**Kick-off: desktop robot arm for school automation benches**

A regional education authority is equipping its technical schools and will buy by open tender. Pupils aged 14 to 18 will program pick-and-place tasks on it. We are offering a small desktop arm with three powered axes and a gripper that always hangs upright. The controller is a separate purchase in its own box.

What the arm has to do:

- Carry 0.25 kg anywhere in its reach. Most parts weigh under 90 g, and those are moved without a break through a 90-minute lesson.
- Pick and place from bench level to 100 mm above it, out to 380 mm from the base axis.
- Turn through at least 280° at the base.
- Move each main axis at 80°/s with the everyday parts.
- Grip parts up to 18 mm wide.

What it must fit:

- The bench plates have five M4 threads, 72° apart on a 108 mm circle. The standing foot, unplugged, stays within a 160 mm circle.
- The schools' adapters give 19 V and 60 W. No higher voltage is allowed in the arm.
- One plug joins arm and controller, at a point that doesn't move.
- The arm weighs no more than 1.8 kg, so that a pupil can carry it to the cupboard.

It works indoors, at 10 to 35 °C. School technicians repair it with hand tools, and wearing parts must be standard sizes that can still be bought in five years.

We expect to build 200 a year. The tender is scored mainly on price, so this is a cheap product. Processes and suppliers are open.

The designer's answer:

**1. What the load asks of each axis**

- The longest reach has the upper arm 20.5° above the horizontal and the forearm 4.5° below it. With links of 182 and 188 mm, the shoulder 45 mm ahead of the base axis and the grip 36.5 mm ahead of the wrist, that is 439 mm.
- The payload weighs 2.45 N. At the shoulder it asks 2.45 × 0.182 × cos 20.5° = 0.42 N m. The arm's own weight adds about as much by estimate, so the shoulder needs 0.84 N m.
- The forearm drive needs 2.45 × 0.188 = 0.46 N m for the payload, and about 0.64 N m in all.
- The base bearings see an overturning moment of about 2 N m.

**2. Keep the motors off the arm**

A motor at the elbow is the simplest layout. A 42 mm stepper weighs 0.22 kg, which adds 0.22 × 9.81 × 0.182 × cos 20.5° = 0.37 N m at the shoulder. The empty arm would then ask more than the 0.66 N m that the drive gives lastingly. So all three motors ride on the turntable. The forearm is driven from the shoulder axis by a 66.8 mm crank and a rod parallel to the upper arm.

**3. Keep the gripper upright without a fourth drive**

A wrist servo would need another channel, and pupils would have to program it. Two more parallelograms, joined by a triangular plate at the elbow, do the job with rods alone. Their short sides stand at 169° and 43°, so that neither comes closer than 28° to folding flat within the axis ranges.

**4. Motors and reduction**

- Steppers of 0.26 N m need no encoder. Driven directly they fall short of 0.84 N m.
- Printed gears with 0.2 mm of play at a 32.5 mm radius would let the grip swing 0.2 × 439 / 32.5 = 2.7 mm. A toothed belt avoids most of that.
- Each axis has a 6 mm GT2 belt from 20 to 102 teeth, a ratio of 5.1. That gives 1.33 N m holding and 0.66 N m lasting.
- Carrying 0.25 kg without pause would take a ratio of 0.84 / 0.13 = 6.5. With the same small pulleys, the wheels would lift the shoulder by about 9 mm, as the present ones clear the turntable by only 1.8 mm. I keep 5.1, as the brief asks for work without a break only with parts under 90 g. A short lift of 0.25 kg takes 0.84 / 1.33 = 63% of the holding torque.

**5. A base that leads can pass through**

- The large base pulley is part of the fixed foot, and the motor walks round it. A 34 mm motor standing in the foot would raise the turntable, which now starts at 29 mm.
- The base turns on two 6804 bearings, 12 mm between centres: 2 N m / 12 mm = 167 N on each.
- The aluminium spindle has a 14 mm bore for fifteen 1.2 mm wires. They end in a 16-pole socket in the foot.

**6. Shoulder stack**

One M8 screw carries the shoulder pulley and the crank, each on two 608 bearings, between side plates 48.8 mm apart. Tightening its nut clamps the plates, inner rings, spacers and washers, but no outer ring. The plates can float 0.3 mm each way on the turntable, so the stack sets their distance.

**7. Tubes and rods**

- The arms are 15 × 1 mm aluminium tube. With 3.2 N at the wrist, the 188 mm forearm bends 0.1 mm. A printed tube of that section, about 35 times softer, would bend over 3 mm. The bore also takes the servo lead.
- The drive rod is hardest pressed when the arm folds. Its dead centre lies at 35° between the arms, and a heel in the elbow clamp stops them at 46°. There the rod carries 1.33 / (0.0668 × sin 11°) = 104 N. A 4 mm aluminium rod buckles at about 258 N over 182 mm; a 3 mm one would at 82 N.

**8. Gripper**

A 13 g micro servo moves two jaws through short links. Mid-travel is worst: 0.06 N m / (2 × 6.7 mm) = 4.5 N a jaw before friction. I estimate 2.5 N at each pad. Holding 0.25 kg then needs a friction coefficient of 2.45 / (2 × 2.5) = 0.49, hence the soft rubber pads.

**9. Stops instead of switches**

Shoulder and crank each have two lugs that meet a post on the turntable, 3° beyond their ranges. A screw head in a groove of the foot stops the base. The controller must sense a stall to home the axes, and must keep the arms 50° to 155° apart.

**Making it at 200 a year**

- *Printed pieces:* 17 shapes, 26 pieces an arm. Moulding would need 17 tools, so they are filament prints. Pulleys and most bearing seats are printed upright. Seats that lie across the layers, in the tube ends and wrist bracket, are reamed for a light press.
- *Material:* PETG, except the turntable and side plates. Those carry motors that may reach 65 °C, so they are ABS. A pupil who carries the arm away may burn a hand on them, so safe carrying is missed: before release each motor needs a slotted cover that stands clear of its case, and its heat measured again. The leads are in the way, as they pass about 3 mm under the arm motors, and their ties stand 0.9 mm from the base motor. New routes for them have to be worked out together with the covers.
- *Tubes and rods:* sawn 6063-T6. Tubes are drilled for spring pins that place the clamps; the rods are knurled at both ends.
- *Spindle:* turned 6061-T6, with journal, shoulder and thread made in one chucking.
- *Bought:* motors, small pulleys, belts, servo, socket, 19 ball bearings, spacers, screws, and the stop button with its lead, which the parts list still lacks.

**Assembly and service**

1. Press in bearings and trapped nuts. Stake the five 624 bearings that sit alone with a hot iron.
2. Screw spindle and base motor to the turntable, and the other two motors to the side plates.
3. Thread near plate, shoulder pulley, crank with its drive rod, belts and far plate onto the axle. Screw the plates down.
4. Draw the leads through the spindle and tie them. Hang the base belt on its motor pulley, lower the turntable into the foot and fit the ring nut from below.
5. Tighten each belt with its jack screw.
6. Add forearm, wrist with gripper, then triangle with its two rods. Clamp the rod ends last, once their pins have set them parallel.

Belts are retightened with a hex key. Changing an arm belt means taking the shoulder axle apart. A staked bearing is best replaced with its print.

**Check against the brief**

| Target | Verdict |
|---|---|
| 0.25 kg anywhere | Static torque met: 0.84 of 1.33 N m holding. At full reach it is lifted only slowly and briefly, as 0.66 N m is lasting; such lifts and the friction grip are to be tested |
| 90 g without a break | Static torque met: 0.42 + 0.15 = 0.57 of 0.66 N m; friction and motor heat to be tested |
| 380 mm reach, 0 to 100 mm high | Met: at least 427 mm |
| 280° at the base | Met: 320° |
| 80°/s | To be tested; planned at 90°/s, 77 rpm at the motor |
| 18 mm parts | Met: 21 mm between pads |
| Gripper upright | Met by the linkage, whose opposite sides are equal: 182 and 59.5 mm, then 188 and 53 mm; play to be tested |
| Bench threads, 160 mm circle | Met: five 4.5 mm holes 72° apart on a 108 mm circle; the socket's corners reach 69 mm from the axis, of 80 mm |
| 19 V, 60 W | Met by calculation: about 8 W a motor at 1.3 A, 5 W for the servo, 29 W in all; no rail is above 19 V |
| One fixed plug | Met: all fifteen wires end in the socket in the fixed foot |
| 1.8 kg, carried by a pupil | Estimated at 1.4 kg without motor covers; to be weighed with them. Safe carrying is missed until the motors are covered |
| 10 to 35 °C | To be tested with warm motors |
| Hand tools, standard wearing parts | Partly missed: belts, bearings and motors are standard, but the printed jaws, rail and links also wear, and staking takes a hot iron. Before we bid, the buyer must agree to printed spares that stay on sale for five years, with bearings staked into the near plates, triangles and brackets |
| Cheap | Not costed: bought parts, assembly and 26 × 200 = 5200 prints a year have to be priced before we bid |

30 mm from the elbow pin the arm can squeeze a finger with 1.33 / 0.03 = 44 N. So a latching stop button has to come in the box, on a short lead that plugs in between adapter and controller, and stands on the bench within the pupil's reach. It is rated for 5 A at 19 V, as the adapter gives 60 / 19 = 3.2 A. Pressed, it cuts all power, so that the arm can be pushed off by hand. Resetting it must not start a move, so the controller has to wait for a command before it homes the axes.

Weak spots that stay open:

- There is no brake. Without power the arm sinks onto its stops or the bench, perhaps with a hand beneath. We must ask the buyer whether that is allowed; if not, shoulder and crank need brakes or springs.
- The loaded gripper may sag about 4 mm at full reach, mostly through the turntable; to be tested. The buyer has to say how much the tasks allow; for less sag the turntable, now 11 mm thick between spindle and side plates, must grow thicker.
- The grip relies on friction, so dusty or oily parts may slip. If the schools use such parts, the jaws need a shape that also holds from below.

The model that follows shows the arm alone: the stop button, its lead and the motor covers aren't in it yet.

design.py (build123d, millimetres) builds the pieces and their assembly, and ends with product, the parts list, where each made piece names the folder of its shop programs. Its other words: bodies: what moves as one, the first standing still; joins: how the copies of a body hold; joints: a tree, each at 0 in the pose drawn; stops: copies that meet at the end of a range; loops: pins that close a linkage; couples: gears, screws, belts and cables; cables: drawn only; order: each copy with the way it comes from, and how far; show: about six seconds of the product at work; stands: false if it is held, hung or bolted down; mounted: what a wall, door or bench holds; carries: the load of its use; yearly: how many are made in a year; spec: the ratings, loads, sizes and flows of such a product; drives: what moves each axis; tools: tool points with their payload. Part 1 of 3:

FILE: design.py
import math

from build123d import *


def polar(radius, angle):
    return Vector(radius * math.cos(math.radians(angle)), radius * math.sin(math.radians(angle)))


def heading(vector):
    return math.degrees(math.atan2(vector.Y, vector.X))


# Linkage, in the arm's plane: X forward, Y up; angles rise from the forward horizontal
SHOULDER = Vector(45, 75)
UPPER_ARM, UPPER_ANGLE = 182, 125.5  # shoulder to elbow
FOREARM, FORE_ANGLE = 188, 3  # elbow to wrist
FORE_DROP = 9  # the forearm tube passes over the elbow and falls to the wrist
TAIL_BACK = 60  # tail pin behind the elbow, along the tube
REAR_LEVER = polar(59.5, 169)  # short side of the rear levelling parallelogram
FRONT_LEVER = polar(53, 43)  # short side of the front one
ARM_Y = -7.5  # plane of the two tubes
TUBE_ANGLE = FORE_ANGLE - FORE_DROP
TUBE_RISE = FOREARM * math.sin(math.radians(FORE_DROP))
CRANK = polar(-TAIL_BACK, TUBE_ANGLE) + polar(TUBE_RISE, TUBE_ANGLE + 90)
ELBOW = SHOULDER + polar(UPPER_ARM, UPPER_ANGLE)
WRIST = ELBOW + polar(FOREARM, FORE_ANGLE)
TAIL = ELBOW + CRANK
BASE_RANGE, SHOULDER_RANGE, ELBOW_RANGE = (-160, 160), (-5, 105), (-12, 73)  # the controller's; the arm's joints count forward
OVERRUN = 3  # from each end of a range to the stop that the axis homes on

# Printed fits
SLIDE = 0.3  # on each face of prints that slide
TURN = 0.2  # on the diameter of an eye that turns on a sleeve; it is drilled after printing
PUSH = 0.2  # play round nuts and tenons
LEAD_IN = 0.4
LAYER, COARSE_LAYER = 0.2, 0.3  # the coarse one for the large prints, whose teeth and seats stand upright
PRESS = 0.08  # interference of a bearing on the crush ribs of a seat that is printed upright; printed holes come out 0.1 to 0.2 tighter still
RIB_W, RIB_H, RIB_PITCH = 2.6, 0.3, 5.2
REAMED_PRESS = 0.03  # interference in a seat that is printed lying, and reamed
REAMED_L, RUN_OUT = 3.7, 0.25  # how deep it is reamed; from there to its shoulder a recess lets drill and reamer run out
RELIEF, GUIDE = 0.5, 0.6  # between a pair of bearings: room beside the shields, and play round the spacer that the bore centres
END_PLAY = 0.2  # one seat of a pair is deeper by this, so that clamping the inner rings doesn't load the balls
LEDGE = 0.25  # flat of a shoulder that is printed overhead; a 45 degree cone carries it
M3_HOLE, M4_HOLE, M8_HOLE = 3.4, 4.3, 8.3
M3_HEAD_ROOM, FLANGE_HEAD_ROOM = 6.2, 7.4
STAKES, STAKE_D, STAKE_H, STAKE_R, PIP_R = 2, 2.6, 0.4, 7.3, 8.1  # melted over a 624 that sits alone, to keep it in

# Standard parts
PIVOT_BEARING = (4, 13, 5)  # 624: bore, outside, width
AXLE_BEARING = (8, 22, 7)  # 608
BASE_BEARING = (20, 32, 7)  # 6804
PIVOT_W, AXLE_W, BASE_W = (sizes[2] for sizes in (PIVOT_BEARING, AXLE_BEARING, BASE_BEARING))
PIVOT_LIP, AXLE_LIP, BASE_LIP = 10.6, 18.6, 29  # bores of the shoulders, which touch the outer rings only
NUT = {2: (4, 1.6, 2.2), 3: (5.5, 2.4, 4), 4: (7, 3.2, 5), 8: (13, 6.8, 9.2)}  # across flats, height, height with nylon ring
M4_WASHER, M8_WASHER = (4.3, 9, 0.8), (8.4, 16, 1.6)
RING_NUT, RING_NUT_PITCH, RING_NUT_SLOT = (20, 27, 3.5), 1, (3, 1.5)  # M20 x 1
SHORT_SPACER, TAIL_SPACER, LONG_SPACER = (4.3, 8, 3), (4.3, 8, 4), (4.3, 8, 6)
SHOULDER_SPACER, CRANK_SPACER, BASE_SPACER = (8.3, 14, 11), (8.3, 14, 5), (20.2, 24, 5)
JAW_COLLAR, JAW_SLEEVE, LINK_SLEEVE = (3.2, 6, 7), (3.2, 4.5, 3), (2.1, 3, 3)
TUBE_PIN_D, TUBE_PIN_L, TUBE_PIN_WALL, TUBE_PIN_AT = 3, 6, 0.6, 7  # ISO 8752: places and clocks each clamp; from the tube's end
CAP_D, CAP_L = 10, 10.5
TUBE_D, TUBE_WALL, TUBE_DEBURR, ROD_D = 15, 1, 0.3, 4

# NEMA 17 motor
MOTOR_SIDE, MOTOR_L, MOTOR_CORNER = 42.3, 34, 4.5
MOTOR_PITCH, MOTOR_TAP_DEPTH = 31, 4.5
MOTOR_PILOT, MOTOR_PILOT_H = 22, 2
MOTOR_FRONT, MOTOR_REAR = 8, 9
SHAFT_D, SHAFT_L, SHAFT_FLAT, SHAFT_FLAT_L = 5, 24, 2, 15
LEAD_Z = 4.5 - MOTOR_L  # where the leads leave the rear cap
MOTOR_WALL, MOTOR_SCREW_L = 3, 6  # the wall under the heads of its screws
GROMMET, GROMMET_WALL = (3, 8, 6), 1  # lines the leads' way out of the rear cap
ARM_SLIDE, BASE_SLIDE, SLIDE_OUT = 3.2, 2.5, 0.8  # a motor slides in until its belt is loose enough to fit, and out to tighten it
JACK_L = 12  # a set screw in a trapped lock nut pushes the motor out, to 15 N a run, and bears the belt's pull
MOTOR_HOLES = [(x * MOTOR_PITCH / 2, y * MOTOR_PITCH / 2) for x in (-1, 1) for y in (-1, 1)]

# GT2 belt drives, 5.1 to 1
BELT_PITCH, BELT_W, BELT_BACK, BELT_LAND = 2, 6, 0.38, 0.254
BELT_TOOTH = [(0.22, 0.7), (0.48, 0.47), (0.62, 0)]  # half a tooth: along the belt, depth
PINION_TEETH, WHEEL_TEETH = 20, 102
ARM_BELT_TEETH = 120
BASE_BELT_TEETH = 113
PINION_PITCH_R, WHEEL_PITCH_R = (n * BELT_PITCH / math.tau for n in (PINION_TEETH, WHEEL_TEETH))
GROOVE_R, GROOVE_SINK = 0.68, 0.1
TOOTH_FACE, FLANGE_T = 7, 1
PINION_D, PINION_HUB, SET_SCREW_L = 16, 7, 5
PINION_MID = PINION_HUB + FLANGE_T + TOOTH_FACE / 2
WHEEL_R, FLANGE_R = WHEEL_PITCH_R - BELT_LAND, 33.2
WHEEL_T = TOOTH_FACE + 2 * FLANGE_T
WHEEL_HOLE_D, WHEEL_HOLE_R, WHEEL_HOLE_STEP = 11, 22.5, 53


def centre_distance(teeth):
    """Between the two pulleys of a belt with so many teeth."""
    distance = teeth * BELT_PITCH / 2
    for _ in range(20):
        lean = math.asin((WHEEL_PITCH_R - PINION_PITCH_R) / distance)
        wrapped = PINION_PITCH_R * (math.pi - 2 * lean) + WHEEL_PITCH_R * (math.pi + 2 * lean)
        distance = (teeth * BELT_PITCH - wrapped) / (2 * math.cos(lean))
    return distance


BELT_ANGLE, MOTOR_TILT = 24, 7
ARM_MOTOR = SHOULDER - polar(centre_distance(ARM_BELT_TEETH), BELT_ANGLE)
BASE_MOTOR_X = -centre_distance(BASE_BELT_TEETH)

# Foot
FOOT_R, FOOT_T, RIM_W = 62, 5, 8.5
SPOKES, SPOKE_W, WINDOW_CORNER = 5, 13, 5
FOOT_HUB_R, FOOT_NECK = 21, 7
FOOT_HOLE_D, FOOT_HOLE_R = 4.5, 54  # for M4 screws into the bench
NOTCH_W, NOTCH_DEPTH = 3, 3.5
FOOT_TOP = 28.2
LOWER_BEARING_Z = FOOT_TOP - 2 * BASE_W - BASE_SPACER[2]
PEG_R, PEG_ANGLE, PEG_D, PEG_GROOVE = 25, -30, 5.5, 2.8  # the base's stop: a screw head under the turntable, in a groove of the foot
SOCKET, SOCKET_PANEL, LATCH_ROOM = (7.4, 27.9, 16.9), 2.4, 1.6  # 16-pole Micro-Fit 3.0 panel housing
SOCKET_BACK, SOCKET_PITCH = 11, 3  # behind its flange; from pole to pole
SOCKET_ANGLE, SOCKET_Z, SOCKET_RIM, SOCKET_LIP, SOCKET_CHEEK = 180 - 180 / SPOKES, 6, 2.8, 1.6, 10  # in the rim, between the two far rear spokes
TUNNEL_W, TUNNEL_H, TUNNEL_RIDGE = 14, 3.2, 4  # for the leads, under the hub; from its walls a 45 degree roof rises to a flat ridge

# Turntable
TABLE_Z, TABLE_T = 29, 7
TABLE_TOP = TABLE_Z + TABLE_T
TABLE_FRONT, TABLE_STEP, TABLE_REAR = 59, 22, -66
TABLE_W, TABLE_WAIST, TABLE_CORNER = 73, 46, 6
RISER_REAR, RISER_RAMP, RISER_TOP = -20, (46, 54), 40  # deepens the turntable from the spindle to the side plates
PLATE_FLOAT = 0.3  # each way along the axle: the stack on the axle sets the side plates apart
JACK_BOSS, BASE_JACK_Y, BASE_JACK_Z, BASE_JACK_NUT = (9, 9, 7.5), 15.7, 43, 8  # the nut's face counts from the screw's tip
TIE_SPAN, TIE_HEIGHT, TIE_W, TIE_T = 7, 10.8, 2.5, 1  # inside of a cable tie, and its strap
SERVO_TIE, MOTOR_TIE, EAR_L = Vector(23, 1), Vector(-44, 26.5), 10  # the ties hold the leads clear of belts and foot

# Hollow spindle of the base axis, which the leads pass through
SPINDLE_D, SPINDLE_BORE, SPINDLE_MOUTH = BASE_BEARING[0] - 0.01, 14, 1.2
SPINDLE_END, SPINDLE_NECK, SPINDLE_CHAMFER = LOWER_BEARING_Z - RING_NUT[2] - 1, 22, 0.6
THREAD_RELIEF_D, THREAD_RELIEF_W, THREAD_RELIEF_Z = 18.4, 1.5, LOWER_BEARING_Z - 0.3
UNDERCUT_D, SPINDLE_FILLET = 19, 0.4  # at the upper bearing's shoulder; under the flange
SPINDLE_FLANGE_D, SPINDLE_FLANGE_T, SPINDLE_HEAD_SINK = 37, 5, 2.4
SPINDLE_FLANGE_Z = RISER_TOP - SPINDLE_FLANGE_T
SPINDLE_SCREWS = [polar(15.5, 60 * k) for k in range(6)]

# Shoulder axle, from the near plate to the far one
SHOULDER_HUB = 2 * AXLE_W + SHOULDER_SPACER[2]
CRANK_HUB = 2 * AXLE_W + CRANK_SPACER[2]
PLATE_IN = (SHOULDER_HUB + CRANK_HUB + 3 * M8_WASHER[2]) / 2
SHOULDER_Y = -PLATE_IN + M8_WASHER[2]
CRANK_Y = PLATE_IN - M8_WASHER[2]
HUB_R = 14

# Stops of shoulder and crank: two lugs on each, and a post on the turntable between them
LUG_R, STOP_LUG_H, STOP_LUG_ARC, STOP_LUG_CORNER = 27, 5, 20, 1.5
POST_R, POST_T, POST_FACES = 19, 4.6, (244, 267)  # the faces point at the axle

# Side plates
PLATE_T, PLATE_FRONT, PLATE_TOP, PLATE_SKIRT = 8, 53, 85, 29.5
PLATE_OUT = PLATE_IN + PLATE_T
PLATE_CORNER, PLATE_LUG_R = 6, 9.5
HEAD_SINK = 0.8  # the motor screws' heads clear the large pulleys
MOTOR_Y = PLATE_IN + HEAD_SINK + MOTOR_WALL
PLATE_SCREWS, PLATE_NUT_Z = (33, 47), 39.8
TENON_W, TENON_L = 6, 4
ARM_JACK_Z, ARM_JACK_NUT = 4.3, 9.3  # from the inner face; the nut's face counts from the screw's tip

# Shoulder clamp and crank
TUBE_START = 16.5  # the upper arm tube stops short of the hub, and the servo lead comes out there
SADDLE_SCREWS = [(21.3, -11.5), (21.3, 11.5)]
SADDLE_W, SADDLE_T, CLAMP_GAP = 31.5, 10.7, 0.6
SADDLE_NUT_Z, HEAD_DEPTH = 3.6, 3.2
SEAT_PIN_SINK = 3.6  # the tube's pin stands this deep in the pulley
LEVER_T, LEVER_LOBE_R, LEVER_WAIST, LEVER_ROOT = 6.8, 10.5, 8, 13
LEVER_BOSS_R, LEVER_BOSS_H = 9.5, 2 * PIVOT_W + 1  # holds two 624s side by side, for the overhung drive rod
LEVER_SCREWS = [(21, -7.5), (21, 7.5)]
DOG, DOG_R = (8, 5, 2.4), 22  # keys the crank pulley to its lever
LEVER_NUT_SINK = 5.8

# Tube end: the same piece at tail, elbow and wrist
KNUCKLE_R = 9
FLANK = Vector(0, KNUCKLE_R), Vector(13, 7)  # from the knuckle into the collar
KNUCKLE_W = 2 * PIVOT_W + SHORT_SPACER[2]
COLLAR_D, COLLAR_FROM, COLLAR_TO, TUBE_STOP = 19.6, 10, 26, 12
LUG_W, LUG_L, LUG_TOP = 9.6, 14, 15.7
LUG_SCREW, LUG_SINK = (19.5, 11), 1.3
SLIT = 1
LEAD_WAY_W, LEAD_WAY_FROM = 4.4, 8.5

# Elbow clamp
CHEEK_IN, CHEEK_OUT = 7.3, 11.7
FORK_PLAY, FORK_BOSS_D = 0.1, 7  # coned bosses in the forks of elbow and wrist lead the knuckle in, and meet its inner rings only
CLAMP_REAR, CLAMP_FRONT, CLAMP_TOP, CLAMP_FLOOR = -15, 20, 45, 11.5
CLAMP_ROUND, CLAMP_SCREW_OFFSET, CLAMP_HEAD_Z, CLAMP_NUT_Z = 9, 10.7, 8, 3.4
FOLD_STOP = 46  # least angle between upper arm and forearm; the drive rod's dead centre lies at 35
HEEL_FROM, HEEL_TO, HEEL_ROOT = 0.4, 0.72, 3.5  # the part of the knuckle's flank that meets the heel

# Triangle
TRIANGLE_T, TRIANGLE_LOBE_R, TRIANGLE_BAR, TRIANGLE_TIE = 6, 10.5, 11, 2.6
TRIANGLE_Y = ARM_Y - CHEEK_OUT - SHORT_SPACER[2] - PIVOT_W  # near face
TRIANGLE_WEB = (21, 14, 13)  # solid round the rear, front and elbow pins

# Rod end
EYE_D, EYE_L, EYE_POCKET = 11.4, 8, 3
ROD_Z, ROD_STOP = 4, 6  # the rod is pushed home, so that its turned length sets the link's
ROD_CHAMFER, KNURL_L = 0.3, 10  # the knurl bites into the rod end
BLOCK_FROM, BLOCK_TO, BLOCK_W, BLOCK_H = 6.5, 18, 10, 12
BLOCK_SCREW, BLOCK_SINK = (12.8, 8), 1.6
REAR_ROD_Y = -PLATE_OUT - M4_WASHER[2]  # faces of the rod ends that lie toward their bearings
FRONT_ROD_Y = TRIANGLE_Y - M4_WASHER[2]
DRIVE_ROD_Y = CRANK_Y - LEVER_BOSS_H - M4_WASHER[2]
TAIL_ROD_Y = DRIVE_ROD_Y - 2 * ROD_Z

# Wrist bracket and gripper: x and z from the wrist pin, y from the base axis
BRACKET_Y = FRONT_ROD_Y + SHORT_SPACER[2]  # near face
BRACKET_EYE_R, BRACKET_LOBE_R = 5.5, 11
BRACKET_NOSE = [(61, -BRACKET_EYE_R), (68, 5), (60.5, 20.5), (47, 30)]
BRACKET_BACK = [(29, 32), (19.5, 13), (0, BRACKET_EYE_R)]
BRACKET_WINDOW = [(27, 6), (61, 6), (58, 12.5), (53, 17.5), (41.5, 25.5), (34.5, 14)]
BRACKET_RAMP = (8, 28)  # the near cheek thins toward the wrist pin
DECK_REAR, DECK_FRONT, DECK_FAR, DECK_TOP = 10, 52.5, 14, 1.5
GRIP_X = 36.5
POSTS, POST_D = [(x, y) for x in (-12, 12) for y in (-10, 10)], 6.6
SERVO_PILOT, RAIL_SCREW_HOLE, RAIL_PILOT, RAIL_PILOT_DEPTH = 1.65, 3.2, 2.3, 11  # for tapping screws
SLIDER_L, SLIDER_T, SLIDER_W, SLIDER_TOP, HOOK_TOP = 26, 4, 39.6, -21, -15.5
JAW_PLAY = 0.15  # over and under the rail's ledges
RAIL_L, RAIL_TOP, RAIL_BOTTOM = 66, -14.6, SLIDER_TOP + JAW_PLAY
RAIL_FOOT, RAIL_NECK, RAIL_LEDGE = 17.5, 15.3, RAIL_BOTTOM + 2.4  # half widths; the ledges are flat, so that the jaws' hooks don't wedge
RAIL_OPENING = (22, 55)
JAW_W, JAW_TIP, JAW_T, JAW_TIP_T, JAW_TAPER = 30, -71, 6.5, 3, 19
PAD, PAD_Z = (14, 2, 20), JAW_TIP + 12  # soft rubber on the gripping face
OPENING, OVERTRAVEL = 21, 1  # between the pads; how far each jaw is driven past shut, into its play and its pad
JAW_PIN = 10.5  # from the gripping face
HORN_THROW, HORN_ANGLE = 6.3, 74  # the angle counts from the jaws' line of travel
LINK_L, LINK_T, LINK_W, LINK_BOW, LINK_TOP = 16.9, 2.6, 4.4, 2.2, -11.2
LINK_HOLES, LINK_EYE_WALL = [(0, LINK_SLEEVE[1] + TURN), (LINK_L, JAW_SLEEVE[1] + TURN)], 1.5

# Micro servo, 13 g; z from the face of the ears that lies on the deck, toward the output
SERVO_L, SERVO_W, SERVO_AXIS = 22.8, 12.2, 6.1
SERVO_EARS, SERVO_EAR_T, SERVO_PITCH = 32.3, 2.5, 27.8
SERVO_TOP, SERVO_BOTTOM, SERVO_COLLAR_D, SERVO_COLLAR = 4.3, -18.4, 11.6, 8.3
SPLINE_D, SPLINE_TOP = 4.8, 11.3
HORN_T, HORN_TOP = 1.5, 12.5
SERVO_MID = SERVO_AXIS - SERVO_L / 2
SERVO_HOLES = [(SERVO_MID + k * SERVO_PITCH / 2, 0) for k in (-1, 1)]
SERVO_LEAD_Z = SERVO_BOTTOM + 4
PLUG, PLUG_AT, PLUG_LEAN = (8.2, 3, 14.5), (12, -21, 21), -8  # three poles at 2.54
WIRE_D = 1.2

UP = (Align.CENTER, Align.CENTER, Align.MIN)
DOWN = (Align.CENTER, Align.CENTER, Align.MAX)


def jaw_pin_at(angle):
    """How far a jaw's pin lies from the gripper's middle at this angle of the horn."""
    pin = polar(HORN_THROW, angle)
    return pin.X + math.sqrt(LINK_L**2 - pin.Y**2)


def horn_angle_at(distance):
    return math.degrees(math.acos((HORN_THROW**2 + distance**2 - LINK_L**2) / (2 * HORN_THROW * distance)))


JAW_NOW, JAW_OPEN, JAW_SHUT = jaw_pin_at(HORN_ANGLE), JAW_PIN + PAD[1] + OPENING / 2, JAW_PIN + PAD[1] - OVERTRAVEL


# ---------------------------------------------------------------- shared features


def both_sides(half):
    return [*half, *[(-x, z) for x, z in reversed(half)]]


def seat(diameter, depth, lip=None):
    """Room for a bearing or tube, from z = 0 down: lead-in, seat and shoulder. With a lip it is printed overhead, and a cone runs in to that bore."""
    r = diameter / 2
    outline = [(0, 0), (r + LEAD_IN, 0), (r, -LEAD_IN), (r, -depth)]
    if lip:
        outline += [(r - LEDGE, -depth), (lip / 2, -depth - (r - LEDGE - lip / 2))]
    with BuildPart(mode=Mode.PRIVATE) as room:
        with BuildSketch(Plane.XZ):
            Polygon(*outline, (0, outline[-1][1]), align=None)
        revolve(axis=Axis.Z)
    return room.part


def bearing_seat(sizes, deeper=0, lip=None):
    """A seat whose crush ribs take up the scatter of the print, so that the bearing is pushed in with no machining"""
    r, depth = (sizes[1] - PRESS) / 2, sizes[2] + deeper
    with BuildPart(mode=Mode.PRIVATE) as room:
        with BuildSketch(Plane.XZ):
            Polygon((0, 0), (r + RIB_H, 0), (r + RIB_H, RIB_H - depth), (r, -depth), (0, -depth), align=None)
        revolve(axis=Axis.Z)
        with PolarLocations(r, 2 * round(math.pi * r / RIB_PITCH), 180 / (2 * round(math.pi * r / RIB_PITCH))):
            Box(4 * RIB_H, RIB_W, 3 * depth, mode=Mode.SUBTRACT)
        add(seat(2 * r, depth, lip))
    return room.part


def reamed_seat(sizes, deeper=0):
    """A seat that is printed lying: its wall is stretched across the layers, so it is reamed to a light press"""
    depth = sizes[2] + deeper
    with BuildPart(mode=Mode.PRIVATE) as room:
        add(seat(sizes[1] - REAMED_PRESS, depth))
        with Locations((0, 0, -depth)):
            Cylinder(sizes[1] / 2 + RUN_OUT, depth - REAMED_L, align=UP)
    return room.part


def bearing_pair(sizes, lip, between, lying=False):
    """Room for two bearings and the spacer between them, from z = 0 up; unless both seats are printed lying, the lower one is printed overhead."""
    guide, width = between[1] + GUIDE, 2 * sizes[2] + between[2]
    with BuildPart(mode=Mode.PRIVATE) as room:
        Cylinder(guide / 2, width, align=UP)
        with Locations(Plane.XY.offset(width)):
            add(reamed_seat(sizes) if lying else bearing_seat(sizes))
            Cylinder(lip / 2, sizes[2] + RELIEF, align=DOWN)
        with Locations(-Plane.XY):
            add(reamed_seat(sizes, END_PLAY) if lying else bearing_seat(sizes, END_PLAY, guide))
            if lying:
                Cylinder(lip / 2, sizes[2] + RELIEF, align=DOWN)
    return room.part


def fork_boss():
    """On a cheek's inner face, from z = 0 up."""
    height = CHEEK_IN - KNUCKLE_W / 2 - FORK_PLAY
    with BuildPart(mode=Mode.PRIVATE) as boss:
        Cone(FORK_BOSS_D / 2 + 1.5 * height, FORK_BOSS_D / 2, height, align=UP)
    return boss.part


def stop_lugs(link_angle, span, mirrored=False):
    """Section of the two lugs on a link that stands at this angle: each meets a face of the post just past one end of the range."""
    back = POST_FACES[0] + span[0] - OVERRUN - STOP_LUG_ARC / 2
    forward = POST_FACES[1] + span[1] + OVERRUN + STOP_LUG_ARC / 2
    with BuildSketch(mode=Mode.PRIVATE) as lugs:
        for middle in (back - link_angle, forward - link_angle):
            middle *= -1 if mirrored else 1
            Polygon(*[polar(radius, middle + side * STOP_LUG_ARC / 2) for radius, side in ((HUB_R - 1, -1), (LUG_R, -1), (LUG_R, 1), (HUB_R - 1, 1))], align=None)
        fillet([v for v in lugs.vertices() if math.hypot(v.X, v.Y) > HUB_R], STOP_LUG_CORNER)
    return lugs.sketch


def motor_slots(slide, width):
    """Section of a slot in which a motor's screw or pilot slides toward +X to loosen the belt."""
    with BuildSketch(mode=Mode.PRIVATE) as section:
        with Locations(((slide - SLIDE_OUT) / 2, 0)):
            SlotCenterToCenter(slide + SLIDE_OUT, width)
    return section.sketch


def motor_mount(slide, sink, depth, layer=LAYER):
    """NEMA 17 face, from z = 0 up: slots for the pilot and the four screws, whose heads are sunk."""
    with BuildPart(mode=Mode.PRIVATE) as room:
        with BuildSketch():
            add(motor_slots(slide, MOTOR_PILOT + PUSH))
            with Locations(*MOTOR_HOLES):
                add(motor_slots(slide, M3_HOLE))
        extrude(amount=depth)
        with Locations(*[(x + (slide - SLIDE_OUT) / 2, y) for x, y in MOTOR_HOLES]):
            add(bridged_pocket(head_section(slide + SLIDE_OUT), sink, M3_HOLE, slide + SLIDE_OUT, layer))
    return room.part


def jack_room(nut_at, reach, above):
    """Room for a jack screw whose tip is at the origin and points to -X, for its key, and for its nut, which goes in from +Z."""
    flats, _, whole = NUT[3]
    with BuildPart(mode=Mode.PRIVATE) as room:
        with BuildSketch(Plane.YZ.offset(-SLIDE_OUT - SLIDE)):
            Circle(M3_HOLE / 2)
        extrude(amount=reach)
        with BuildSketch(Plane.YZ.offset(nut_at)):
            add(nut_section(3))
            Rectangle((flats + PUSH) / math.cos(math.pi / 6), above, align=(Align.CENTER, Align.MIN))
        extrude(amount=-whole - PUSH)
    return room.part


def stakes(staked):
    """Round the mouth of a 624's seat, from z = 0 up: pips as printed, or the lugs that a hot iron makes of them."""
    with BuildPart(mode=Mode.PRIVATE) as lugs:
        with PolarLocations(STAKE_R if staked else PIP_R, STAKES, 30):
            if staked:
                Cylinder(STAKE_D / 2, STAKE_H, align=UP)
            else:
                Cone(STAKE_D / 2, STAKE_D / 2 - 2 * STAKE_H, 2 * STAKE_H, align=UP)
    return lugs.part


def nut_section(size, turn=0):
    with BuildSketch(mode=Mode.PRIVATE) as section:
        RegularPolygon((NUT[size][0] + PUSH) / 2, 6, major_radius=False, rotation=turn)
    return section.sketch


def head_section(slot=0):
    with BuildSketch(mode=Mode.PRIVATE) as section:
        if slot:
            SlotCenterToCenter(slot, FLANGE_HEAD_ROOM)
        else:
            Circle(M3_HEAD_ROOM / 2)
    return section.sketch


def nut_pocket(size, depth, turn=0):
    """Room that keeps a nut from turning, from z = 0 down."""
    with BuildPart(mode=Mode.PRIVATE) as room:
        extrude(nut_section(size, turn), amount=-depth)
    return room.part


def bridged_pocket(section, depth, hole, slot=0, layer=LAYER):
    """A pocket that is printed mouth down, from z = 0 up. Three stepped layers bridge its ceiling round the screw's hole, so that it needs no support."""
    width = hole + PUSH
    with BuildPart(mode=Mode.PRIVATE) as room:
        extrude(section, amount=depth)
        with BuildSketch(Plane.XY.offset(depth)):
            add(section)
            Rectangle(4 * width, width, mode=Mode.INTERSECT)
        extrude(amount=layer)
        with BuildSketch(Plane.XY.offset(depth + layer)):
            Rectangle(width + slot, width)
        extrude(amount=layer)
        with BuildSketch(Plane.XY.offset(depth + 2 * layer)) as octagon:
            Rectangle(width + slot, width)
            chamfer(octagon.vertices(), 0.28 * width)
        extrude(amount=layer)
    return room.part


def toothed(radius, teeth, phase=0):
    """Section of a GT2 pulley with a groove at the angle phase."""
    with BuildSketch(mode=Mode.PRIVATE) as section:
        Circle(radius)
        with PolarLocations(radius - GROOVE_SINK, teeth, phase):
            Circle(GROOVE_R, mode=Mode.SUBTRACT)
    return section.sketch


def upper_flange():
    """Of a printed pulley, from z = 0 up: it leans out from the teeth, so that it needs no support."""
    with BuildPart(mode=Mode.PRIVATE) as flange:
        with BuildSketch(Plane.XZ):
            Polygon((0, 0), (WHEEL_R, 0), (WHEEL_R + 0.6, 0.5), (WHEEL_R + 0.6, FLANGE_T), (0, FLANGE_T), align=None)
        revolve(axis=Axis.Z)
    return flange.part


def wheel_holes():
    return [polar(WHEEL_HOLE_R, 180 + k * WHEEL_HOLE_STEP) for k in range(-2, 3)]


# ---------------------------------------------------------------- base


def make_foot():
    teeth_z, across = FOOT_TOP - FLANGE_T - TOOTH_FACE, Plane.YZ.rotated((0, 0, SOCKET_ANGLE))
    with BuildPart() as foot:
        with BuildSketch() as windows:
            Circle(FOOT_R - RIM_W)
            Circle(FOOT_HUB_R - 1, mode=Mode.SUBTRACT)
            with PolarLocations(FOOT_R / 2, SPOKES, 180):
                Rectangle(FOOT_R, SPOKE_W, mode=Mode.SUBTRACT)
            fillet([v for v in windows.vertices() if math.hypot(v.X, v.Y) > FOOT_R / 2], WINDOW_CORNER)
            cut_out = windows.sketch
            Circle(FOOT_R, mode=Mode.REPLACE)
            add(cut_out, mode=Mode.SUBTRACT)
            with Locations((FOOT_R, 0)):  # notch in the rim, straight ahead
                SlotOverall(2 * NOTCH_DEPTH, NOTCH_W, mode=Mode.SUBTRACT)
        extrude(amount=FOOT_T)
        chamfer(foot.faces().sort_by(Axis.Z)[-1].outer_wire().edges(), 0.6)
        with BuildSketch(Plane.XZ):  # the hub flares out to the fixed pulley
            Polygon((0, 0), (FOOT_HUB_R, 0), (FOOT_HUB_R, FOOT_NECK), (FLANGE_R, teeth_z - FLANGE_T / 2), (FLANGE_R, teeth_z), (0, teeth_z), align=None)
        revolve(axis=Axis.Z)
        with BuildSketch(Plane.XY.offset(teeth_z)):
            add(toothed(WHEEL_R, WHEEL_TEETH))
        extrude(amount=FOOT_TOP - teeth_z)
        with BuildSketch(Plane.XZ):  # no upper flange: the belt slides on over this chamfer, and the motor's pulley guides it
            Polygon((WHEEL_R - FLANGE_T, FOOT_TOP), (WHEEL_R + FLANGE_T / 2, FOOT_TOP - 1.5 * FLANGE_T), (WHEEL_R + FLANGE_T / 2, FOOT_TOP), align=None)
        revolve(axis=Axis.Z, mode=Mode.SUBTRACT)
        with BuildSketch(Plane.XY.offset(FOOT_TOP)):  # the stop peg's groove
            first, last = PEG_ANGLE + BASE_RANGE[0] - OVERRUN, PEG_ANGLE + BASE_RANGE[1] + OVERRUN
            short = math.degrees(SLIDE / PEG_R)
            with BuildLine(mode=Mode.PRIVATE) as track:
                CenterArc((0, 0), PEG_R, first + short, last - first - 2 * short)
            SlotArc(track.edges()[0], PEG_D + 2 * SLIDE)
        extrude(amount=-PEG_GROOVE, mode=Mode.SUBTRACT)
        Cylinder((BASE_BEARING[1] - PRESS) / 2 + LEAD_IN, LOWER_BEARING_Z, align=UP, mode=Mode.SUBTRACT)
        with Locations((0, 0, LOWER_BEARING_Z)):  # seats for two 6804 bearings
            add(bearing_pair(BASE_BEARING, BASE_LIP, BASE_SPACER), mode=Mode.SUBTRACT)
        with BuildSketch(across):  # the leads' tunnel
            Polygon(*both_sides([(TUNNEL_W / 2, 0), (TUNNEL_W / 2, TUNNEL_H), (TUNNEL_RIDGE / 2, TUNNEL_H + (TUNNEL_W - TUNNEL_RIDGE) / 2)]), align=None)
        extrude(amount=FOOT_R / 2, mode=Mode.SUBTRACT)
        with Locations(Rot(0, 0, SOCKET_ANGLE) * Pos(FOOT_R, 0)):  # the socket's panel
            Box(SOCKET_CHEEK, SOCKET[1] + 2 * (LATCH_ROOM + SOCKET_RIM), SOCKET_Z + SOCKET[0] / 2 + SOCKET_RIM, align=(Align.MAX, Align.CENTER, Align.MIN))
            with Locations((-SOCKET_PANEL, 0, SOCKET_Z - (SOCKET[0] + PUSH) / 2)):
                Box(SOCKET_BACK, SOCKET[1] + 2 * LATCH_ROOM, 2 * SOCKET[0], align=(Align.MAX, Align.CENTER, Align.MIN), mode=Mode.SUBTRACT)
        with BuildSketch(across.offset(FOOT_R)), Locations((0, SOCKET_Z)):  # its window: two 45 degree lips hold the socket down, with no bridge to print
            wide, high = (SOCKET[1] + PUSH) / 2, (SOCKET[0] + PUSH) / 2
            Polygon(*both_sides([(wide, -high), (wide, high), (wide - SOCKET_LIP, high + SOCKET_LIP), (wide - SOCKET_LIP, high + SOCKET_RIM)]), align=None)
        extrude(amount=SOCKET_BACK, both=True, mode=Mode.SUBTRACT)
        with Locations((0, 0, FOOT_T)), PolarLocations(FOOT_HOLE_R, SPOKES, 180):
            CounterSinkHole(FOOT_HOLE_D / 2, FOOT_HOLE_D / 2 + LEAD_IN, FOOT_T, 90)
    return foot.part


def make_spindle():
    """Its ring nut clamps the inner rings of both 6804s against the neck, through metal only"""
    with BuildPart() as spindle:
        with BuildSketch(Plane.XZ) as section:
            relief_top, undercut = THREAD_RELIEF_Z + THREAD_RELIEF_W, FOOT_TOP - THREAD_RELIEF_W
            steps = [(RING_NUT[0], SPINDLE_END, THREAD_RELIEF_Z), (THREAD_RELIEF_D, THREAD_RELIEF_Z, relief_top), (SPINDLE_D, relief_top, undercut),
                     (UNDERCUT_D, undercut, FOOT_TOP), (SPINDLE_NECK, FOOT_TOP, SPINDLE_FLANGE_Z), (SPINDLE_FLANGE_D, SPINDLE_FLANGE_Z, RISER_TOP)]
            Polygon((SPINDLE_BORE / 2, SPINDLE_END), *[(d / 2, z) for d, low, high in steps for z in (low, high)], (SPINDLE_BORE / 2, RISER_TOP), align=None)
            chamfer(section.vertices().group_by(Axis.X)[0], SPINDLE_MOUTH)
            chamfer([section.vertices().group_by(Axis.Y)[k].sort_by(Axis.X)[-1] for k in (0, -1)], SPINDLE_CHAMFER)
            fillet(section.vertices().sort_by_distance((SPINDLE_NECK / 2, SPINDLE_FLANGE_Z))[0], SPINDLE_FILLET)
        revolve(axis=Axis.Z)
        with Locations(*SPINDLE_SCREWS):  # tapped M3
            Hole(3 / 2)
    return spindle.part


def make_turntable():
    plate_y = PLATE_IN + PLATE_T / 2
    with BuildPart() as table:
        with BuildSketch(Plane.XY.offset(TABLE_Z)) as plan:
            with Locations(((TABLE_STEP + TABLE_FRONT) / 2, 0)):
                Rectangle(TABLE_FRONT - TABLE_STEP, TABLE_W)
            fillet(plan.vertices().group_by(Axis.X)[-1], TABLE_CORNER)
            with Locations(((TABLE_REAR + TABLE_FRONT) / 2, 0)):
                RectangleRounded(TABLE_FRONT - TABLE_REAR, TABLE_WAIST, TABLE_CORNER / 2)
            with Locations((MOTOR_TIE.X, 0)):  # ears for the motor leads' ties
                RectangleRounded(EAR_L, 2 * MOTOR_TIE.Y + TIE_SPAN + 7 * TIE_T, TABLE_CORNER / 2)
            with Locations((0, -plate_y), (0, plate_y)):  # side plates: a mortise between two screws
                with Locations((sum(PLATE_SCREWS) / 2, 0)):
                    Rectangle(TENON_W + PUSH, PLATE_T + PUSH + 2 * PLATE_FLOAT, mode=Mode.SUBTRACT)
                with Locations(*[(x, 0) for x in PLATE_SCREWS]):
                    SlotCenterToCenter(2 * PLATE_FLOAT, M3_HOLE, rotation=90, mode=Mode.SUBTRACT)
        extrude(amount=TABLE_T)
        with BuildSketch(Plane.XZ):
            Polygon((RISER_REAR, TABLE_TOP), (RISER_RAMP[1], TABLE_TOP), (RISER_RAMP[0], RISER_TOP), (RISER_REAR, RISER_TOP), align=None)
        extrude(amount=TABLE_WAIST / 2, both=True)
        for y in (ARM_Y + CLAMP_GAP / 2, TABLE_WAIST / 2 - POST_T):  # the posts that shoulder and crank stop on
            with BuildSketch(Plane.XZ.offset(-y)):
                feet = [SHOULDER + polar((RISER_TOP - SHOULDER.Y) / math.sin(math.radians(face)), face) for face in POST_FACES]
                Polygon(*feet, *[SHOULDER + polar(POST_R, face) for face in reversed(POST_FACES)], align=None)
            extrude(amount=-POST_T)
        with Locations((RISER_REAR, BASE_JACK_Y, RISER_TOP)):  # the base belt's jack screw
            Box(*JACK_BOSS, align=(Align.MIN, Align.CENTER, Align.MIN))
        with Locations((BASE_MOTOR_X + MOTOR_SIDE / 2, BASE_JACK_Y, BASE_JACK_Z)):
            add(jack_room(BASE_JACK_NUT, 2 * JACK_L, JACK_BOSS[2]), mode=Mode.SUBTRACT)
        with Locations((BASE_MOTOR_X, 0, TABLE_Z)):
            add(motor_mount(BASE_SLIDE, TABLE_T - MOTOR_WALL, TABLE_T, COARSE_LAYER), mode=Mode.SUBTRACT)
        with Locations((0, 0, SPINDLE_FLANGE_Z)):  # seat of the spindle's flange
            Cylinder(SPINDLE_FLANGE_D / 2 + PUSH, 2 * JACK_BOSS[2], align=UP, mode=Mode.SUBTRACT)
            CounterSinkHole((SPINDLE_NECK + PUSH) / 2, (SPINDLE_NECK + PUSH) / 2 + LEAD_IN, TABLE_T, 90)
        with Locations((0, 0, TABLE_Z)), Locations(*SPINDLE_SCREWS):
            Cylinder(M3_HOLE / 2, TABLE_T, align=UP, mode=Mode.SUBTRACT)
            add(bridged_pocket(head_section(), SPINDLE_HEAD_SINK, M3_HOLE, layer=COARSE_LAYER), mode=Mode.SUBTRACT)
        with Locations((0, 0, RISER_TOP)), Locations(polar(PEG_R, PEG_ANGLE)):  # the base's stop peg
            Hole(M3_HOLE / 2 - PUSH / 2)
            add(nut_pocket(3, NUT[3][2]), mode=Mode.SUBTRACT)
        with Locations(*[place * Pos(0, way * (TIE_SPAN + TIE_T) / 2) for place in tie_places().values() for way in (-1, 1)]):
            Box(TIE_W + 2 * SLIDE, TIE_T + 2 * SLIDE, 2 * TIE_HEIGHT, mode=Mode.SUBTRACT)
        with Locations(tie_places()["servo"]):  # sinks this tie's strap, which passes over the foot
            Box(TIE_W + 2 * SLIDE, TIE_SPAN, TABLE_T, align=DOWN, mode=Mode.SUBTRACT)
    return table.part


def tie_places():
    """Where the strap of each cable tie bears, under the turntable."""
    return {"servo": Pos(SERVO_TIE.X, SERVO_TIE.Y, RISER_TOP + WIRE_D - TIE_HEIGHT), "near": Pos(MOTOR_TIE.X, -MOTOR_TIE.Y, TABLE_Z), "far": Pos(MOTOR_TIE.X, MOTOR_TIE.Y, TABLE_Z) * Rot(0, 0, 180)}


def side_plate(with_lug, staked=False):
    """In the arm's plane, from its inner face at z = 0 outward."""
    rear = [ARM_MOTOR + polar(-MOTOR_SIDE / 2, MOTOR_TILT) + polar((z - ARM_MOTOR.Y) / math.cos(math.radians(MOTOR_TILT)), MOTOR_TILT + 90) for z in (PLATE_SKIRT, PLATE_TOP)]
    rear = [(corner.X, z) for corner, z in zip(rear, (PLATE_SKIRT, PLATE_TOP))]
    pin = SHOULDER + REAR_LEVER
    skirt_front = TABLE_STEP - SLIDE
    motor = Location(ARM_MOTOR, MOTOR_TILT)
    with BuildPart() as plate:
        with BuildSketch() as outline:
            top = [pin + polar(PLATE_LUG_R, 80), pin + polar(PLATE_LUG_R, 170), (rear[1][0] + 1, PLATE_TOP - 8)] if with_lug else [rear[1]]
            Polygon(rear[0], (skirt_front, PLATE_SKIRT), (skirt_front, TABLE_TOP), (PLATE_FRONT, TABLE_TOP), (PLATE_FRONT, PLATE_TOP - with_lug * 1.5), *top, align=None)
            fillet([v for v in outline.vertices() if v.Y > SHOULDER.Y and (v.X > 0 or not with_lug)], PLATE_CORNER)
            if with_lug:
                with Locations(pin):
                    Circle(PLATE_LUG_R)
            with Locations((sum(PLATE_SCREWS) / 2, TABLE_TOP)):
                Trapezoid(TENON_W, TENON_L, 88, rotation=180, align=(Align.CENTER, Align.MIN))
            with Locations(SHOULDER):
                Circle(M8_HOLE / 2, mode=Mode.SUBTRACT)
        extrude(amount=PLATE_T)
        with BuildSketch(Plane.XY.offset(PLATE_T)):  # the motor's recess, open to the rear and below
            with Locations(motor * Pos(MOTOR_SIDE / 2 + ARM_SLIDE + SLIDE, MOTOR_SIDE / 2 + 1)):
                RectangleRounded(MOTOR_SIDE + 10, MOTOR_SIDE + 10, MOTOR_CORNER, align=(Align.MAX, Align.MAX))
        extrude(amount=MOTOR_Y - PLATE_OUT, mode=Mode.SUBTRACT)
        with Locations(motor):
            add(motor_mount(ARM_SLIDE, HEAD_SINK, MOTOR_Y - PLATE_IN), mode=Mode.SUBTRACT)
        with Locations(motor * Pos(MOTOR_SIDE / 2, 0, ARM_JACK_Z) * Rot(180, 0, 0)):  # the belt's jack screw, turned from the front edge
            add(jack_room(ARM_JACK_NUT, PLATE_FRONT, ARM_JACK_Z), mode=Mode.SUBTRACT)
        for x, depth in zip(PLATE_SCREWS, (PLATE_T, PLATE_T / 2 + 3.2)):  # nut slots; the front one opens inward only
            with Locations((x, PLATE_NUT_Z, 0)):
                Box(NUT[3][0] + PUSH, NUT[3][2] + PUSH, depth, align=(Align.CENTER, Align.MIN, Align.MIN), mode=Mode.SUBTRACT)
            with Locations(Plane.XZ * Pos(x, PLATE_T / 2, -TABLE_TOP)):
                Cylinder(M3_HOLE / 2, 10.5, align=DOWN, mode=Mode.SUBTRACT)
        if with_lug:
            with Locations((pin.X, pin.Y, PLATE_T)):
                add(bearing_seat(PIVOT_BEARING), mode=Mode.SUBTRACT)
                Hole(PIVOT_LIP / 2)
                add(stakes(staked))
    return plate.part


def make_near_plate(staked=True):
    return side_plate(with_lug=True, staked=staked)


def make_far_plate():
    with BuildPart() as plate:
        mirror(side_plate(with_lug=False), Plane.XY)
    return plate.part


# ---------------------------------------------------------------- shoulder


def make_shoulder_pulley():
    """X runs up the upper arm, Z away from the near plate."""
    tube_z = ARM_Y - SHOULDER_Y
    with BuildPart() as pulley:
        Cylinder(FLANGE_R, FLANGE_T, align=UP)
        with BuildSketch(Plane.XY.offset(FLANGE_T)):
            add(toothed(WHEEL_R, WHEEL_TEETH, UPPER_ANGLE - BELT_ANGLE))
        extrude(amount=TOOTH_FACE - PUSH)
        with BuildSketch(Plane.XY.offset(FLANGE_T + TOOTH_FACE - PUSH)):
            Circle(WHEEL_R)
        extrude(amount=tube_z - CLAMP_GAP / 2 - FLANGE_T - TOOTH_FACE + PUSH)
        Cylinder(HUB_R, SHOULDER_HUB, align=UP)
        with BuildSketch(Plane.XY.offset(tube_z - CLAMP_GAP / 2)):
            add(stop_lugs(UPPER_ANGLE, SHOULDER_RANGE, mirrored=True))
        extrude(amount=STOP_LUG_H)
        with BuildSketch(Plane.YZ.offset(TUBE_START)):  # half seat of the 15 tube
            with Locations((0, tube_z)):
                Circle(TUBE_D / 2)
        extrude(amount=FLANGE_R, mode=Mode.SUBTRACT)
        with Locations(*wheel_holes()):
            Hole(WHEEL_HOLE_D / 2)
        add(bearing_pair(AXLE_BEARING, AXLE_LIP, SHOULDER_SPACER), mode=Mode.SUBTRACT)  # two 608 bearings
        with Locations((TUBE_START + TUBE_PIN_AT, 0, tube_z)):  # for the tube's pin
            Cylinder(TUBE_PIN_D / 2, TUBE_D / 2 + SEAT_PIN_SINK, align=DOWN, mode=Mode.SUBTRACT)
        with Locations(*SADDLE_SCREWS):
            Hole(M3_HOLE / 2)
            add(bridged_pocket(head_section(), HEAD_DEPTH, M3_HOLE, layer=COARSE_LAYER), mode=Mode.SUBTRACT)
    return pulley.part


def make_saddle():
    """Clamps the upper arm tube into the shoulder pulley; z = 0 is the tube's axis"""
    with BuildPart() as saddle:
        with BuildSketch(Plane.XY.offset(CLAMP_GAP / 2)):
            with Locations((TUBE_START, 0)):
                Rectangle(WHEEL_R, SADDLE_W, align=(Align.MIN, Align.CENTER))
            Circle(WHEEL_R, mode=Mode.INTERSECT)
        extrude(amount=SADDLE_T - CLAMP_GAP / 2)
        with BuildSketch(Plane.YZ):
            Circle(TUBE_D / 2)
        extrude(amount=FLANGE_R, mode=Mode.SUBTRACT)
        with Locations(*[(x, y, SADDLE_T) for x, y in SADDLE_SCREWS]):
            Hole(M3_HOLE / 2)
            add(nut_pocket(3, SADDLE_T - SADDLE_NUT_Z), mode=Mode.SUBTRACT)
    return saddle.part


def make_crank_pulley():
    """X runs along the crank, Z away from the shoulder pulley."""
    with BuildPart() as pulley:
        Cylinder(FLANGE_R, FLANGE_T, align=UP)
        with BuildSketch(Plane.XY.offset(FLANGE_T)):
            add(toothed(WHEEL_R, WHEEL_TEETH, heading(CRANK) - BELT_ANGLE))
        extrude(amount=TOOTH_FACE)
        with Locations((0, 0, FLANGE_T + TOOTH_FACE)):
            add(upper_flange())
        with Locations(*wheel_holes()):
            Hole(WHEEL_HOLE_D / 2)
        with Locations((0, 0, WHEEL_T)):  # pilot for the lever's hub
            CounterSinkHole(HUB_R + PUSH / 2, HUB_R + PUSH / 2 + LEAD_IN, WHEEL_T, 90)
        with Locations((DOG_R, 0, WHEEL_T)):
            Box(*[size + PUSH for size in DOG], align=DOWN, mode=Mode.SUBTRACT)
        with Locations(*LEVER_SCREWS):
            Hole(M3_HOLE / 2)
            add(bridged_pocket(head_section(), HEAD_DEPTH, M3_HOLE, layer=COARSE_LAYER), mode=Mode.SUBTRACT)
    return pulley.part


def make_crank_lever():
    """X runs along the crank, Z away from the far plate."""
    length = CRANK.length
    root, neck = Vector(22, LEVER_ROOT + 1.5), Vector(length, 0) + polar(LEVER_LOBE_R, 105)
    with BuildPart() as lever:
        with BuildSketch() as blade:
            with BuildLine():
                Line((0, HUB_R + 2), root)
                ThreePointArc(root, (0.65 * length, LEVER_WAIST), neck)
                ThreePointArc(neck, (length + LEVER_LOBE_R, 0), (neck.X, -neck.Y))
                ThreePointArc((neck.X, -neck.Y), (0.65 * length, -LEVER_WAIST), (root.X, -root.Y))
                Line((root.X, -root.Y), (0, -HUB_R - 2))
                ThreePointArc((0, -HUB_R - 2), (-HUB_R - 2, 0), (0, HUB_R + 2))
            make_face()
        extrude(amount=LEVER_T)
        with BuildSketch():  # riser that the pulley is screwed to
            add(blade.sketch)
            Circle(WHEEL_R - 3, mode=Mode.INTERSECT)
        extrude(amount=CRANK_HUB - WHEEL_T)
        with Locations((DOG_R, 0, CRANK_HUB - WHEEL_T)):
            Box(*DOG, align=UP)
        chamfer(lever.faces().sort_by(Axis.Z)[-1].edges(), LEAD_IN)
        Cylinder(HUB_R, CRANK_HUB, align=UP)
        chamfer(lever.faces().sort_by(Axis.Z)[-1].edges(), LEAD_IN)
        with BuildSketch():
            add(stop_lugs(heading(CRANK), ELBOW_RANGE))
        extrude(amount=LEVER_T)
        add(bearing_pair(AXLE_BEARING, AXLE_LIP, CRANK_SPACER), mode=Mode.SUBTRACT)  # two 608 bearings
        with Locations((length, 0, LEVER_BOSS_H)):
            Cylinder(LEVER_BOSS_R, LEVER_BOSS_H, align=DOWN)
            add(bearing_seat(PIVOT_BEARING, PIVOT_W), mode=Mode.SUBTRACT)
            Hole(PIVOT_LIP / 2)
        with Locations(*LEVER_SCREWS):
            Hole(M3_HOLE / 2)
            add(bridged_pocket(nut_section(3), LEVER_NUT_SINK, M3_HOLE), mode=Mode.SUBTRACT)
    return lever.part


# ---------------------------------------------------------------- arm


UPPER_TUBE_L = UPPER_ARM - TUBE_START - TUBE_STOP
FORE_TUBE_L = (WRIST - TAIL).length - 2 * TUBE_STOP
UPPER_TUBE_HOLES = [TUBE_PIN_AT, UPPER_TUBE_L - TUBE_PIN_AT]
FORE_TUBE_HOLES = [TUBE_PIN_AT, TAIL_BACK - TUBE_STOP, FORE_TUBE_L - TUBE_PIN_AT]
LONG_ROD_L, FRONT_ROD_L = (link - 2 * ROD_STOP for link in (UPPER_ARM, FOREARM))


def tube(length, holes):
    with BuildPart() as part:
        with BuildSketch(Plane.YZ):
            Circle(TUBE_D / 2)
            Circle(TUBE_D / 2 - TUBE_WALL, mode=Mode.SUBTRACT)
        extrude(amount=length)
        chamfer(part.edges().filter_by(GeomType.CIRCLE).group_by(SortBy.RADIUS)[0], TUBE_DEBURR)  # the servo lead passes these edges
        with Locations(*[(x, 0) for x in holes]):  # drilled in line, under the clamps, for their pins
            Hole(TUBE_PIN_D / 2)
    return part.part


def rod(length):
    with BuildPart() as part:
        with BuildSketch(Plane.YZ):
            Circle(ROD_D / 2)
        extrude(amount=length)
        chamfer(part.edges().filter_by(GeomType.CIRCLE), ROD_CHAMFER)
    return part.part


def make_upper_tube():
    return tube(UPPER_TUBE_L, UPPER_TUBE_HOLES)


def make_forearm_tube():
    return tube(FORE_TUBE_L, FORE_TUBE_HOLES)


def make_upper_rod():
    return rod(LONG_ROD_L)


def make_front_rod():
    return rod(FRONT_ROD_L)


def make_tube_end():
    """The pin runs along Z, the tube along X; the clamp's lug is on +Y and the lead's way on -Y."""
    with BuildPart() as end:
        with BuildSketch(Plane.YZ.offset(COLLAR_FROM)):
            Circle(COLLAR_D / 2)
        extrude(amount=COLLAR_TO - COLLAR_FROM)
        chamfer(end.faces().sort_by(Axis.X)[0].edges(), 1)
        with BuildSketch():
            Circle(KNUCKLE_R)
            Polygon(*[(point.X, -point.Y) for point in FLANK], *reversed(FLANK), align=None)
        extrude(amount=KNUCKLE_W / 2, both=True)
        with BuildSketch() as lug:
            Polygon((COLLAR_TO, 0), (COLLAR_TO, LUG_TOP), (COLLAR_TO - LUG_L + 1, LUG_TOP), (COLLAR_TO - LUG_L - 1, 0), align=None)
            fillet(lug.vertices().group_by(Axis.Y)[-1].sort_by(Axis.X)[0], 1.5)
        extrude(amount=LUG_W / 2, both=True)
        with Locations(Plane.YZ.offset(COLLAR_TO)):  # seat of the 15 tube
            add(seat(TUBE_D, COLLAR_TO - TUBE_STOP, TUBE_D / 2), mode=Mode.SUBTRACT)
        with Locations((COLLAR_TO, 0)):
            Box(LUG_L + 1, LUG_TOP, SLIT, align=(Align.MAX, Align.MIN, Align.CENTER), mode=Mode.SUBTRACT)
        with BuildSketch():  # the servo lead's way out of the tube
            Polygon((TUBE_STOP + 1, 1), (LEAD_WAY_FROM, -4), (LEAD_WAY_FROM - 2, -COLLAR_D / 2 - 1), (TUBE_STOP + 1, -COLLAR_D / 2 - 1), align=None)
        extrude(amount=LEAD_WAY_W / 2, both=True, mode=Mode.SUBTRACT)
        with Locations((0, 0, -KNUCKLE_W / 2)):  # seats for two 624 bearings
            add(bearing_pair(PIVOT_BEARING, PIVOT_LIP, SHORT_SPACER, lying=True), mode=Mode.SUBTRACT)
        with Locations((TUBE_STOP + TUBE_PIN_AT, 0)):  # for the tube's pin
            Cylinder(TUBE_PIN_D / 2, COLLAR_D, align=DOWN, mode=Mode.SUBTRACT)
        with Locations((*LUG_SCREW, 0)):
            Hole(M3_HOLE / 2)
            with Locations((0, 0, LUG_W / 2 - LUG_SINK)):
                Cylinder(M3_HEAD_ROOM / 2, COLLAR_D, align=UP, mode=Mode.SUBTRACT)
            with Locations((0, 0, LUG_SINK - LUG_W / 2)):
                add(nut_pocket(3, COLLAR_D), mode=Mode.SUBTRACT)
    return end.part

def elbow_half(with_nuts):
    """Origin on the elbow's axis, X along the forearm tube; the half on +Z."""
    screws = [(0, TUBE_RISE + k * CLAMP_SCREW_OFFSET) for k in (-1, 1)]
    heel = [(FLANK[0] + (FLANK[1] - FLANK[0]) * part).rotate(Axis.Z, FORE_DROP - FOLD_STOP) for part in (HEEL_FROM, HEEL_TO)]
    with BuildPart() as half:
        with BuildSketch(Plane.XY.offset(CLAMP_GAP / 2)):
            Polygon(polar(KNUCKLE_R, -45), heel[1], (CLAMP_FRONT, 22), (CLAMP_FRONT, CLAMP_TOP), (CLAMP_REAR, CLAMP_TOP), (CLAMP_REAR, 4.5), polar(KNUCKLE_R, 225), align=None)
            Circle(KNUCKLE_R)
        extrude(amount=CHEEK_OUT - CLAMP_GAP / 2)
        fillet(half.edges().filter_by(Axis.X).group_by(Axis.Y)[-1].sort_by(Axis.Z)[-1], CLAMP_ROUND)
        with BuildSketch():  # room for the upper arm's knuckle, and the heel that it folds against
            Polygon((-CLAMP_FRONT, -CLAMP_FLOOR), (CLAMP_FRONT, -CLAMP_FLOOR), 2 * heel[1] - heel[0], heel[0], (HEEL_ROOT, CLAMP_FLOOR), (-CLAMP_FRONT, CLAMP_FLOOR), align=None)
        extrude(amount=CHEEK_IN, mode=Mode.SUBTRACT)
        with Locations(-Plane.XY.offset(CHEEK_IN)):
            add(fork_boss())
        with Locations((0, TUBE_RISE)):  # half seat of the 15 tube
            Cylinder(TUBE_D / 2, 3 * CLAMP_FRONT, rotation=(0, 90, 0), mode=Mode.SUBTRACT)
            if with_nuts:  # for the tube's pin
                Hole(TUBE_PIN_D / 2)
        Hole(M4_HOLE / 2)
        with Locations(*[(x, y, CHEEK_OUT) for x, y in screws]):
            if with_nuts:
                Hole(M3_HOLE / 2)
                add(nut_pocket(3, CHEEK_OUT - CLAMP_NUT_Z), mode=Mode.SUBTRACT)
            else:
                CounterBoreHole(M3_HOLE / 2, M3_HEAD_ROOM / 2, CHEEK_OUT - CLAMP_HEAD_Z)
    return half.part


def make_near_elbow_clamp():
    return elbow_half(with_nuts=False)


def make_far_elbow_clamp():
    with BuildPart() as half:
        mirror(elbow_half(with_nuts=True), Plane.XY)
    return half.part


def make_triangle(staked=True):
    """Origin on the elbow's axis; z = 0 is its near face."""
    pins = [REAR_LEVER, FRONT_LEVER, Vector(0, 0)]
    tie = heading(FRONT_LEVER - REAR_LEVER)
    with BuildPart() as triangle:
        with BuildSketch() as outline:
            Polygon(REAR_LEVER, (0, 0), FRONT_LEVER, *[pin + polar(TRIANGLE_LOBE_R - 0.3, tie + 90) for pin in (FRONT_LEVER, REAR_LEVER)], align=None)
            for pin in pins[:2]:
                with Locations(pin / 2):
                    Rectangle(pin.length, TRIANGLE_BAR, rotation=heading(pin))
            with Locations(*pins):
                Circle(TRIANGLE_LOBE_R)
            fillet(outline.vertices().sort_by_distance(REAR_LEVER / 2 - Vector(0, 20))[:2] + outline.vertices().sort_by_distance(FRONT_LEVER / 2 + Vector(15, -15))[:2], 8)
            with BuildSketch(mode=Mode.SUBTRACT) as window:
                Polygon(REAR_LEVER, (0, 0), FRONT_LEVER, *[pin + polar(TRIANGLE_LOBE_R - 0.3 - TRIANGLE_TIE, tie + 90) for pin in (FRONT_LEVER, REAR_LEVER)], align=None)
                for pin in pins[:2]:
                    with Locations(pin / 2):
                        Rectangle(pin.length, TRIANGLE_BAR, rotation=heading(pin), mode=Mode.SUBTRACT)
                for pin, web in zip(pins, TRIANGLE_WEB):
                    with Locations(pin):
                        Circle(web, mode=Mode.SUBTRACT)
                fillet(window.vertices(), 2)
        extrude(amount=-TRIANGLE_T)
        with Locations(*pins):  # seats for three 624 bearings
            add(bearing_seat(PIVOT_BEARING), mode=Mode.SUBTRACT)
            Hole(PIVOT_LIP / 2)
            add(stakes(staked))
    return triangle.part


def make_rod_end():
    """The pin runs along Z from the face that lies toward the bearing, the rod along X."""
    with BuildPart() as end:
        with BuildSketch():
            Circle(EYE_D / 2)
            Rectangle(BLOCK_FROM, BLOCK_W, align=(Align.MIN, Align.CENTER))
        extrude(amount=EYE_L)
        with BuildSketch(Plane.XZ) as block:
            Polygon((BLOCK_FROM - 1, 0), (BLOCK_TO, 0), (BLOCK_TO, BLOCK_H), (BLOCK_FROM + 1, BLOCK_H), (BLOCK_FROM - 1, EYE_L), align=None)
            fillet(block.vertices().group_by(Axis.Y)[-1], 2)
        extrude(amount=BLOCK_W / 2, both=True)
        with Locations(Plane.YZ * Pos(0, ROD_Z, BLOCK_TO)):  # seat of the 4 rod
            CounterSinkHole(ROD_D / 2, ROD_D / 2 + LEAD_IN, BLOCK_TO - ROD_STOP, 90)
        with Locations((ROD_STOP, 0, ROD_Z)):
            Box(BLOCK_TO, SLIT, BLOCK_H, align=(Align.MIN, Align.CENTER, Align.MIN), mode=Mode.SUBTRACT)
        with Locations((0, 0, EYE_L)):  # takes an M4 nut or a cap screw's head
            Hole(M4_HOLE / 2)
            add(nut_pocket(4, EYE_POCKET), mode=Mode.SUBTRACT)
        with Locations(Plane.XZ * Pos(*BLOCK_SCREW, BLOCK_W / 2)):
            CounterBoreHole(M3_HOLE / 2, M3_HEAD_ROOM / 2 - PUSH, BLOCK_SINK)
        with Locations(Plane.XZ * Pos(*BLOCK_SCREW, BLOCK_SINK - BLOCK_W / 2)):
            add(nut_pocket(3, BLOCK_SINK), mode=Mode.SUBTRACT)
    return end.part
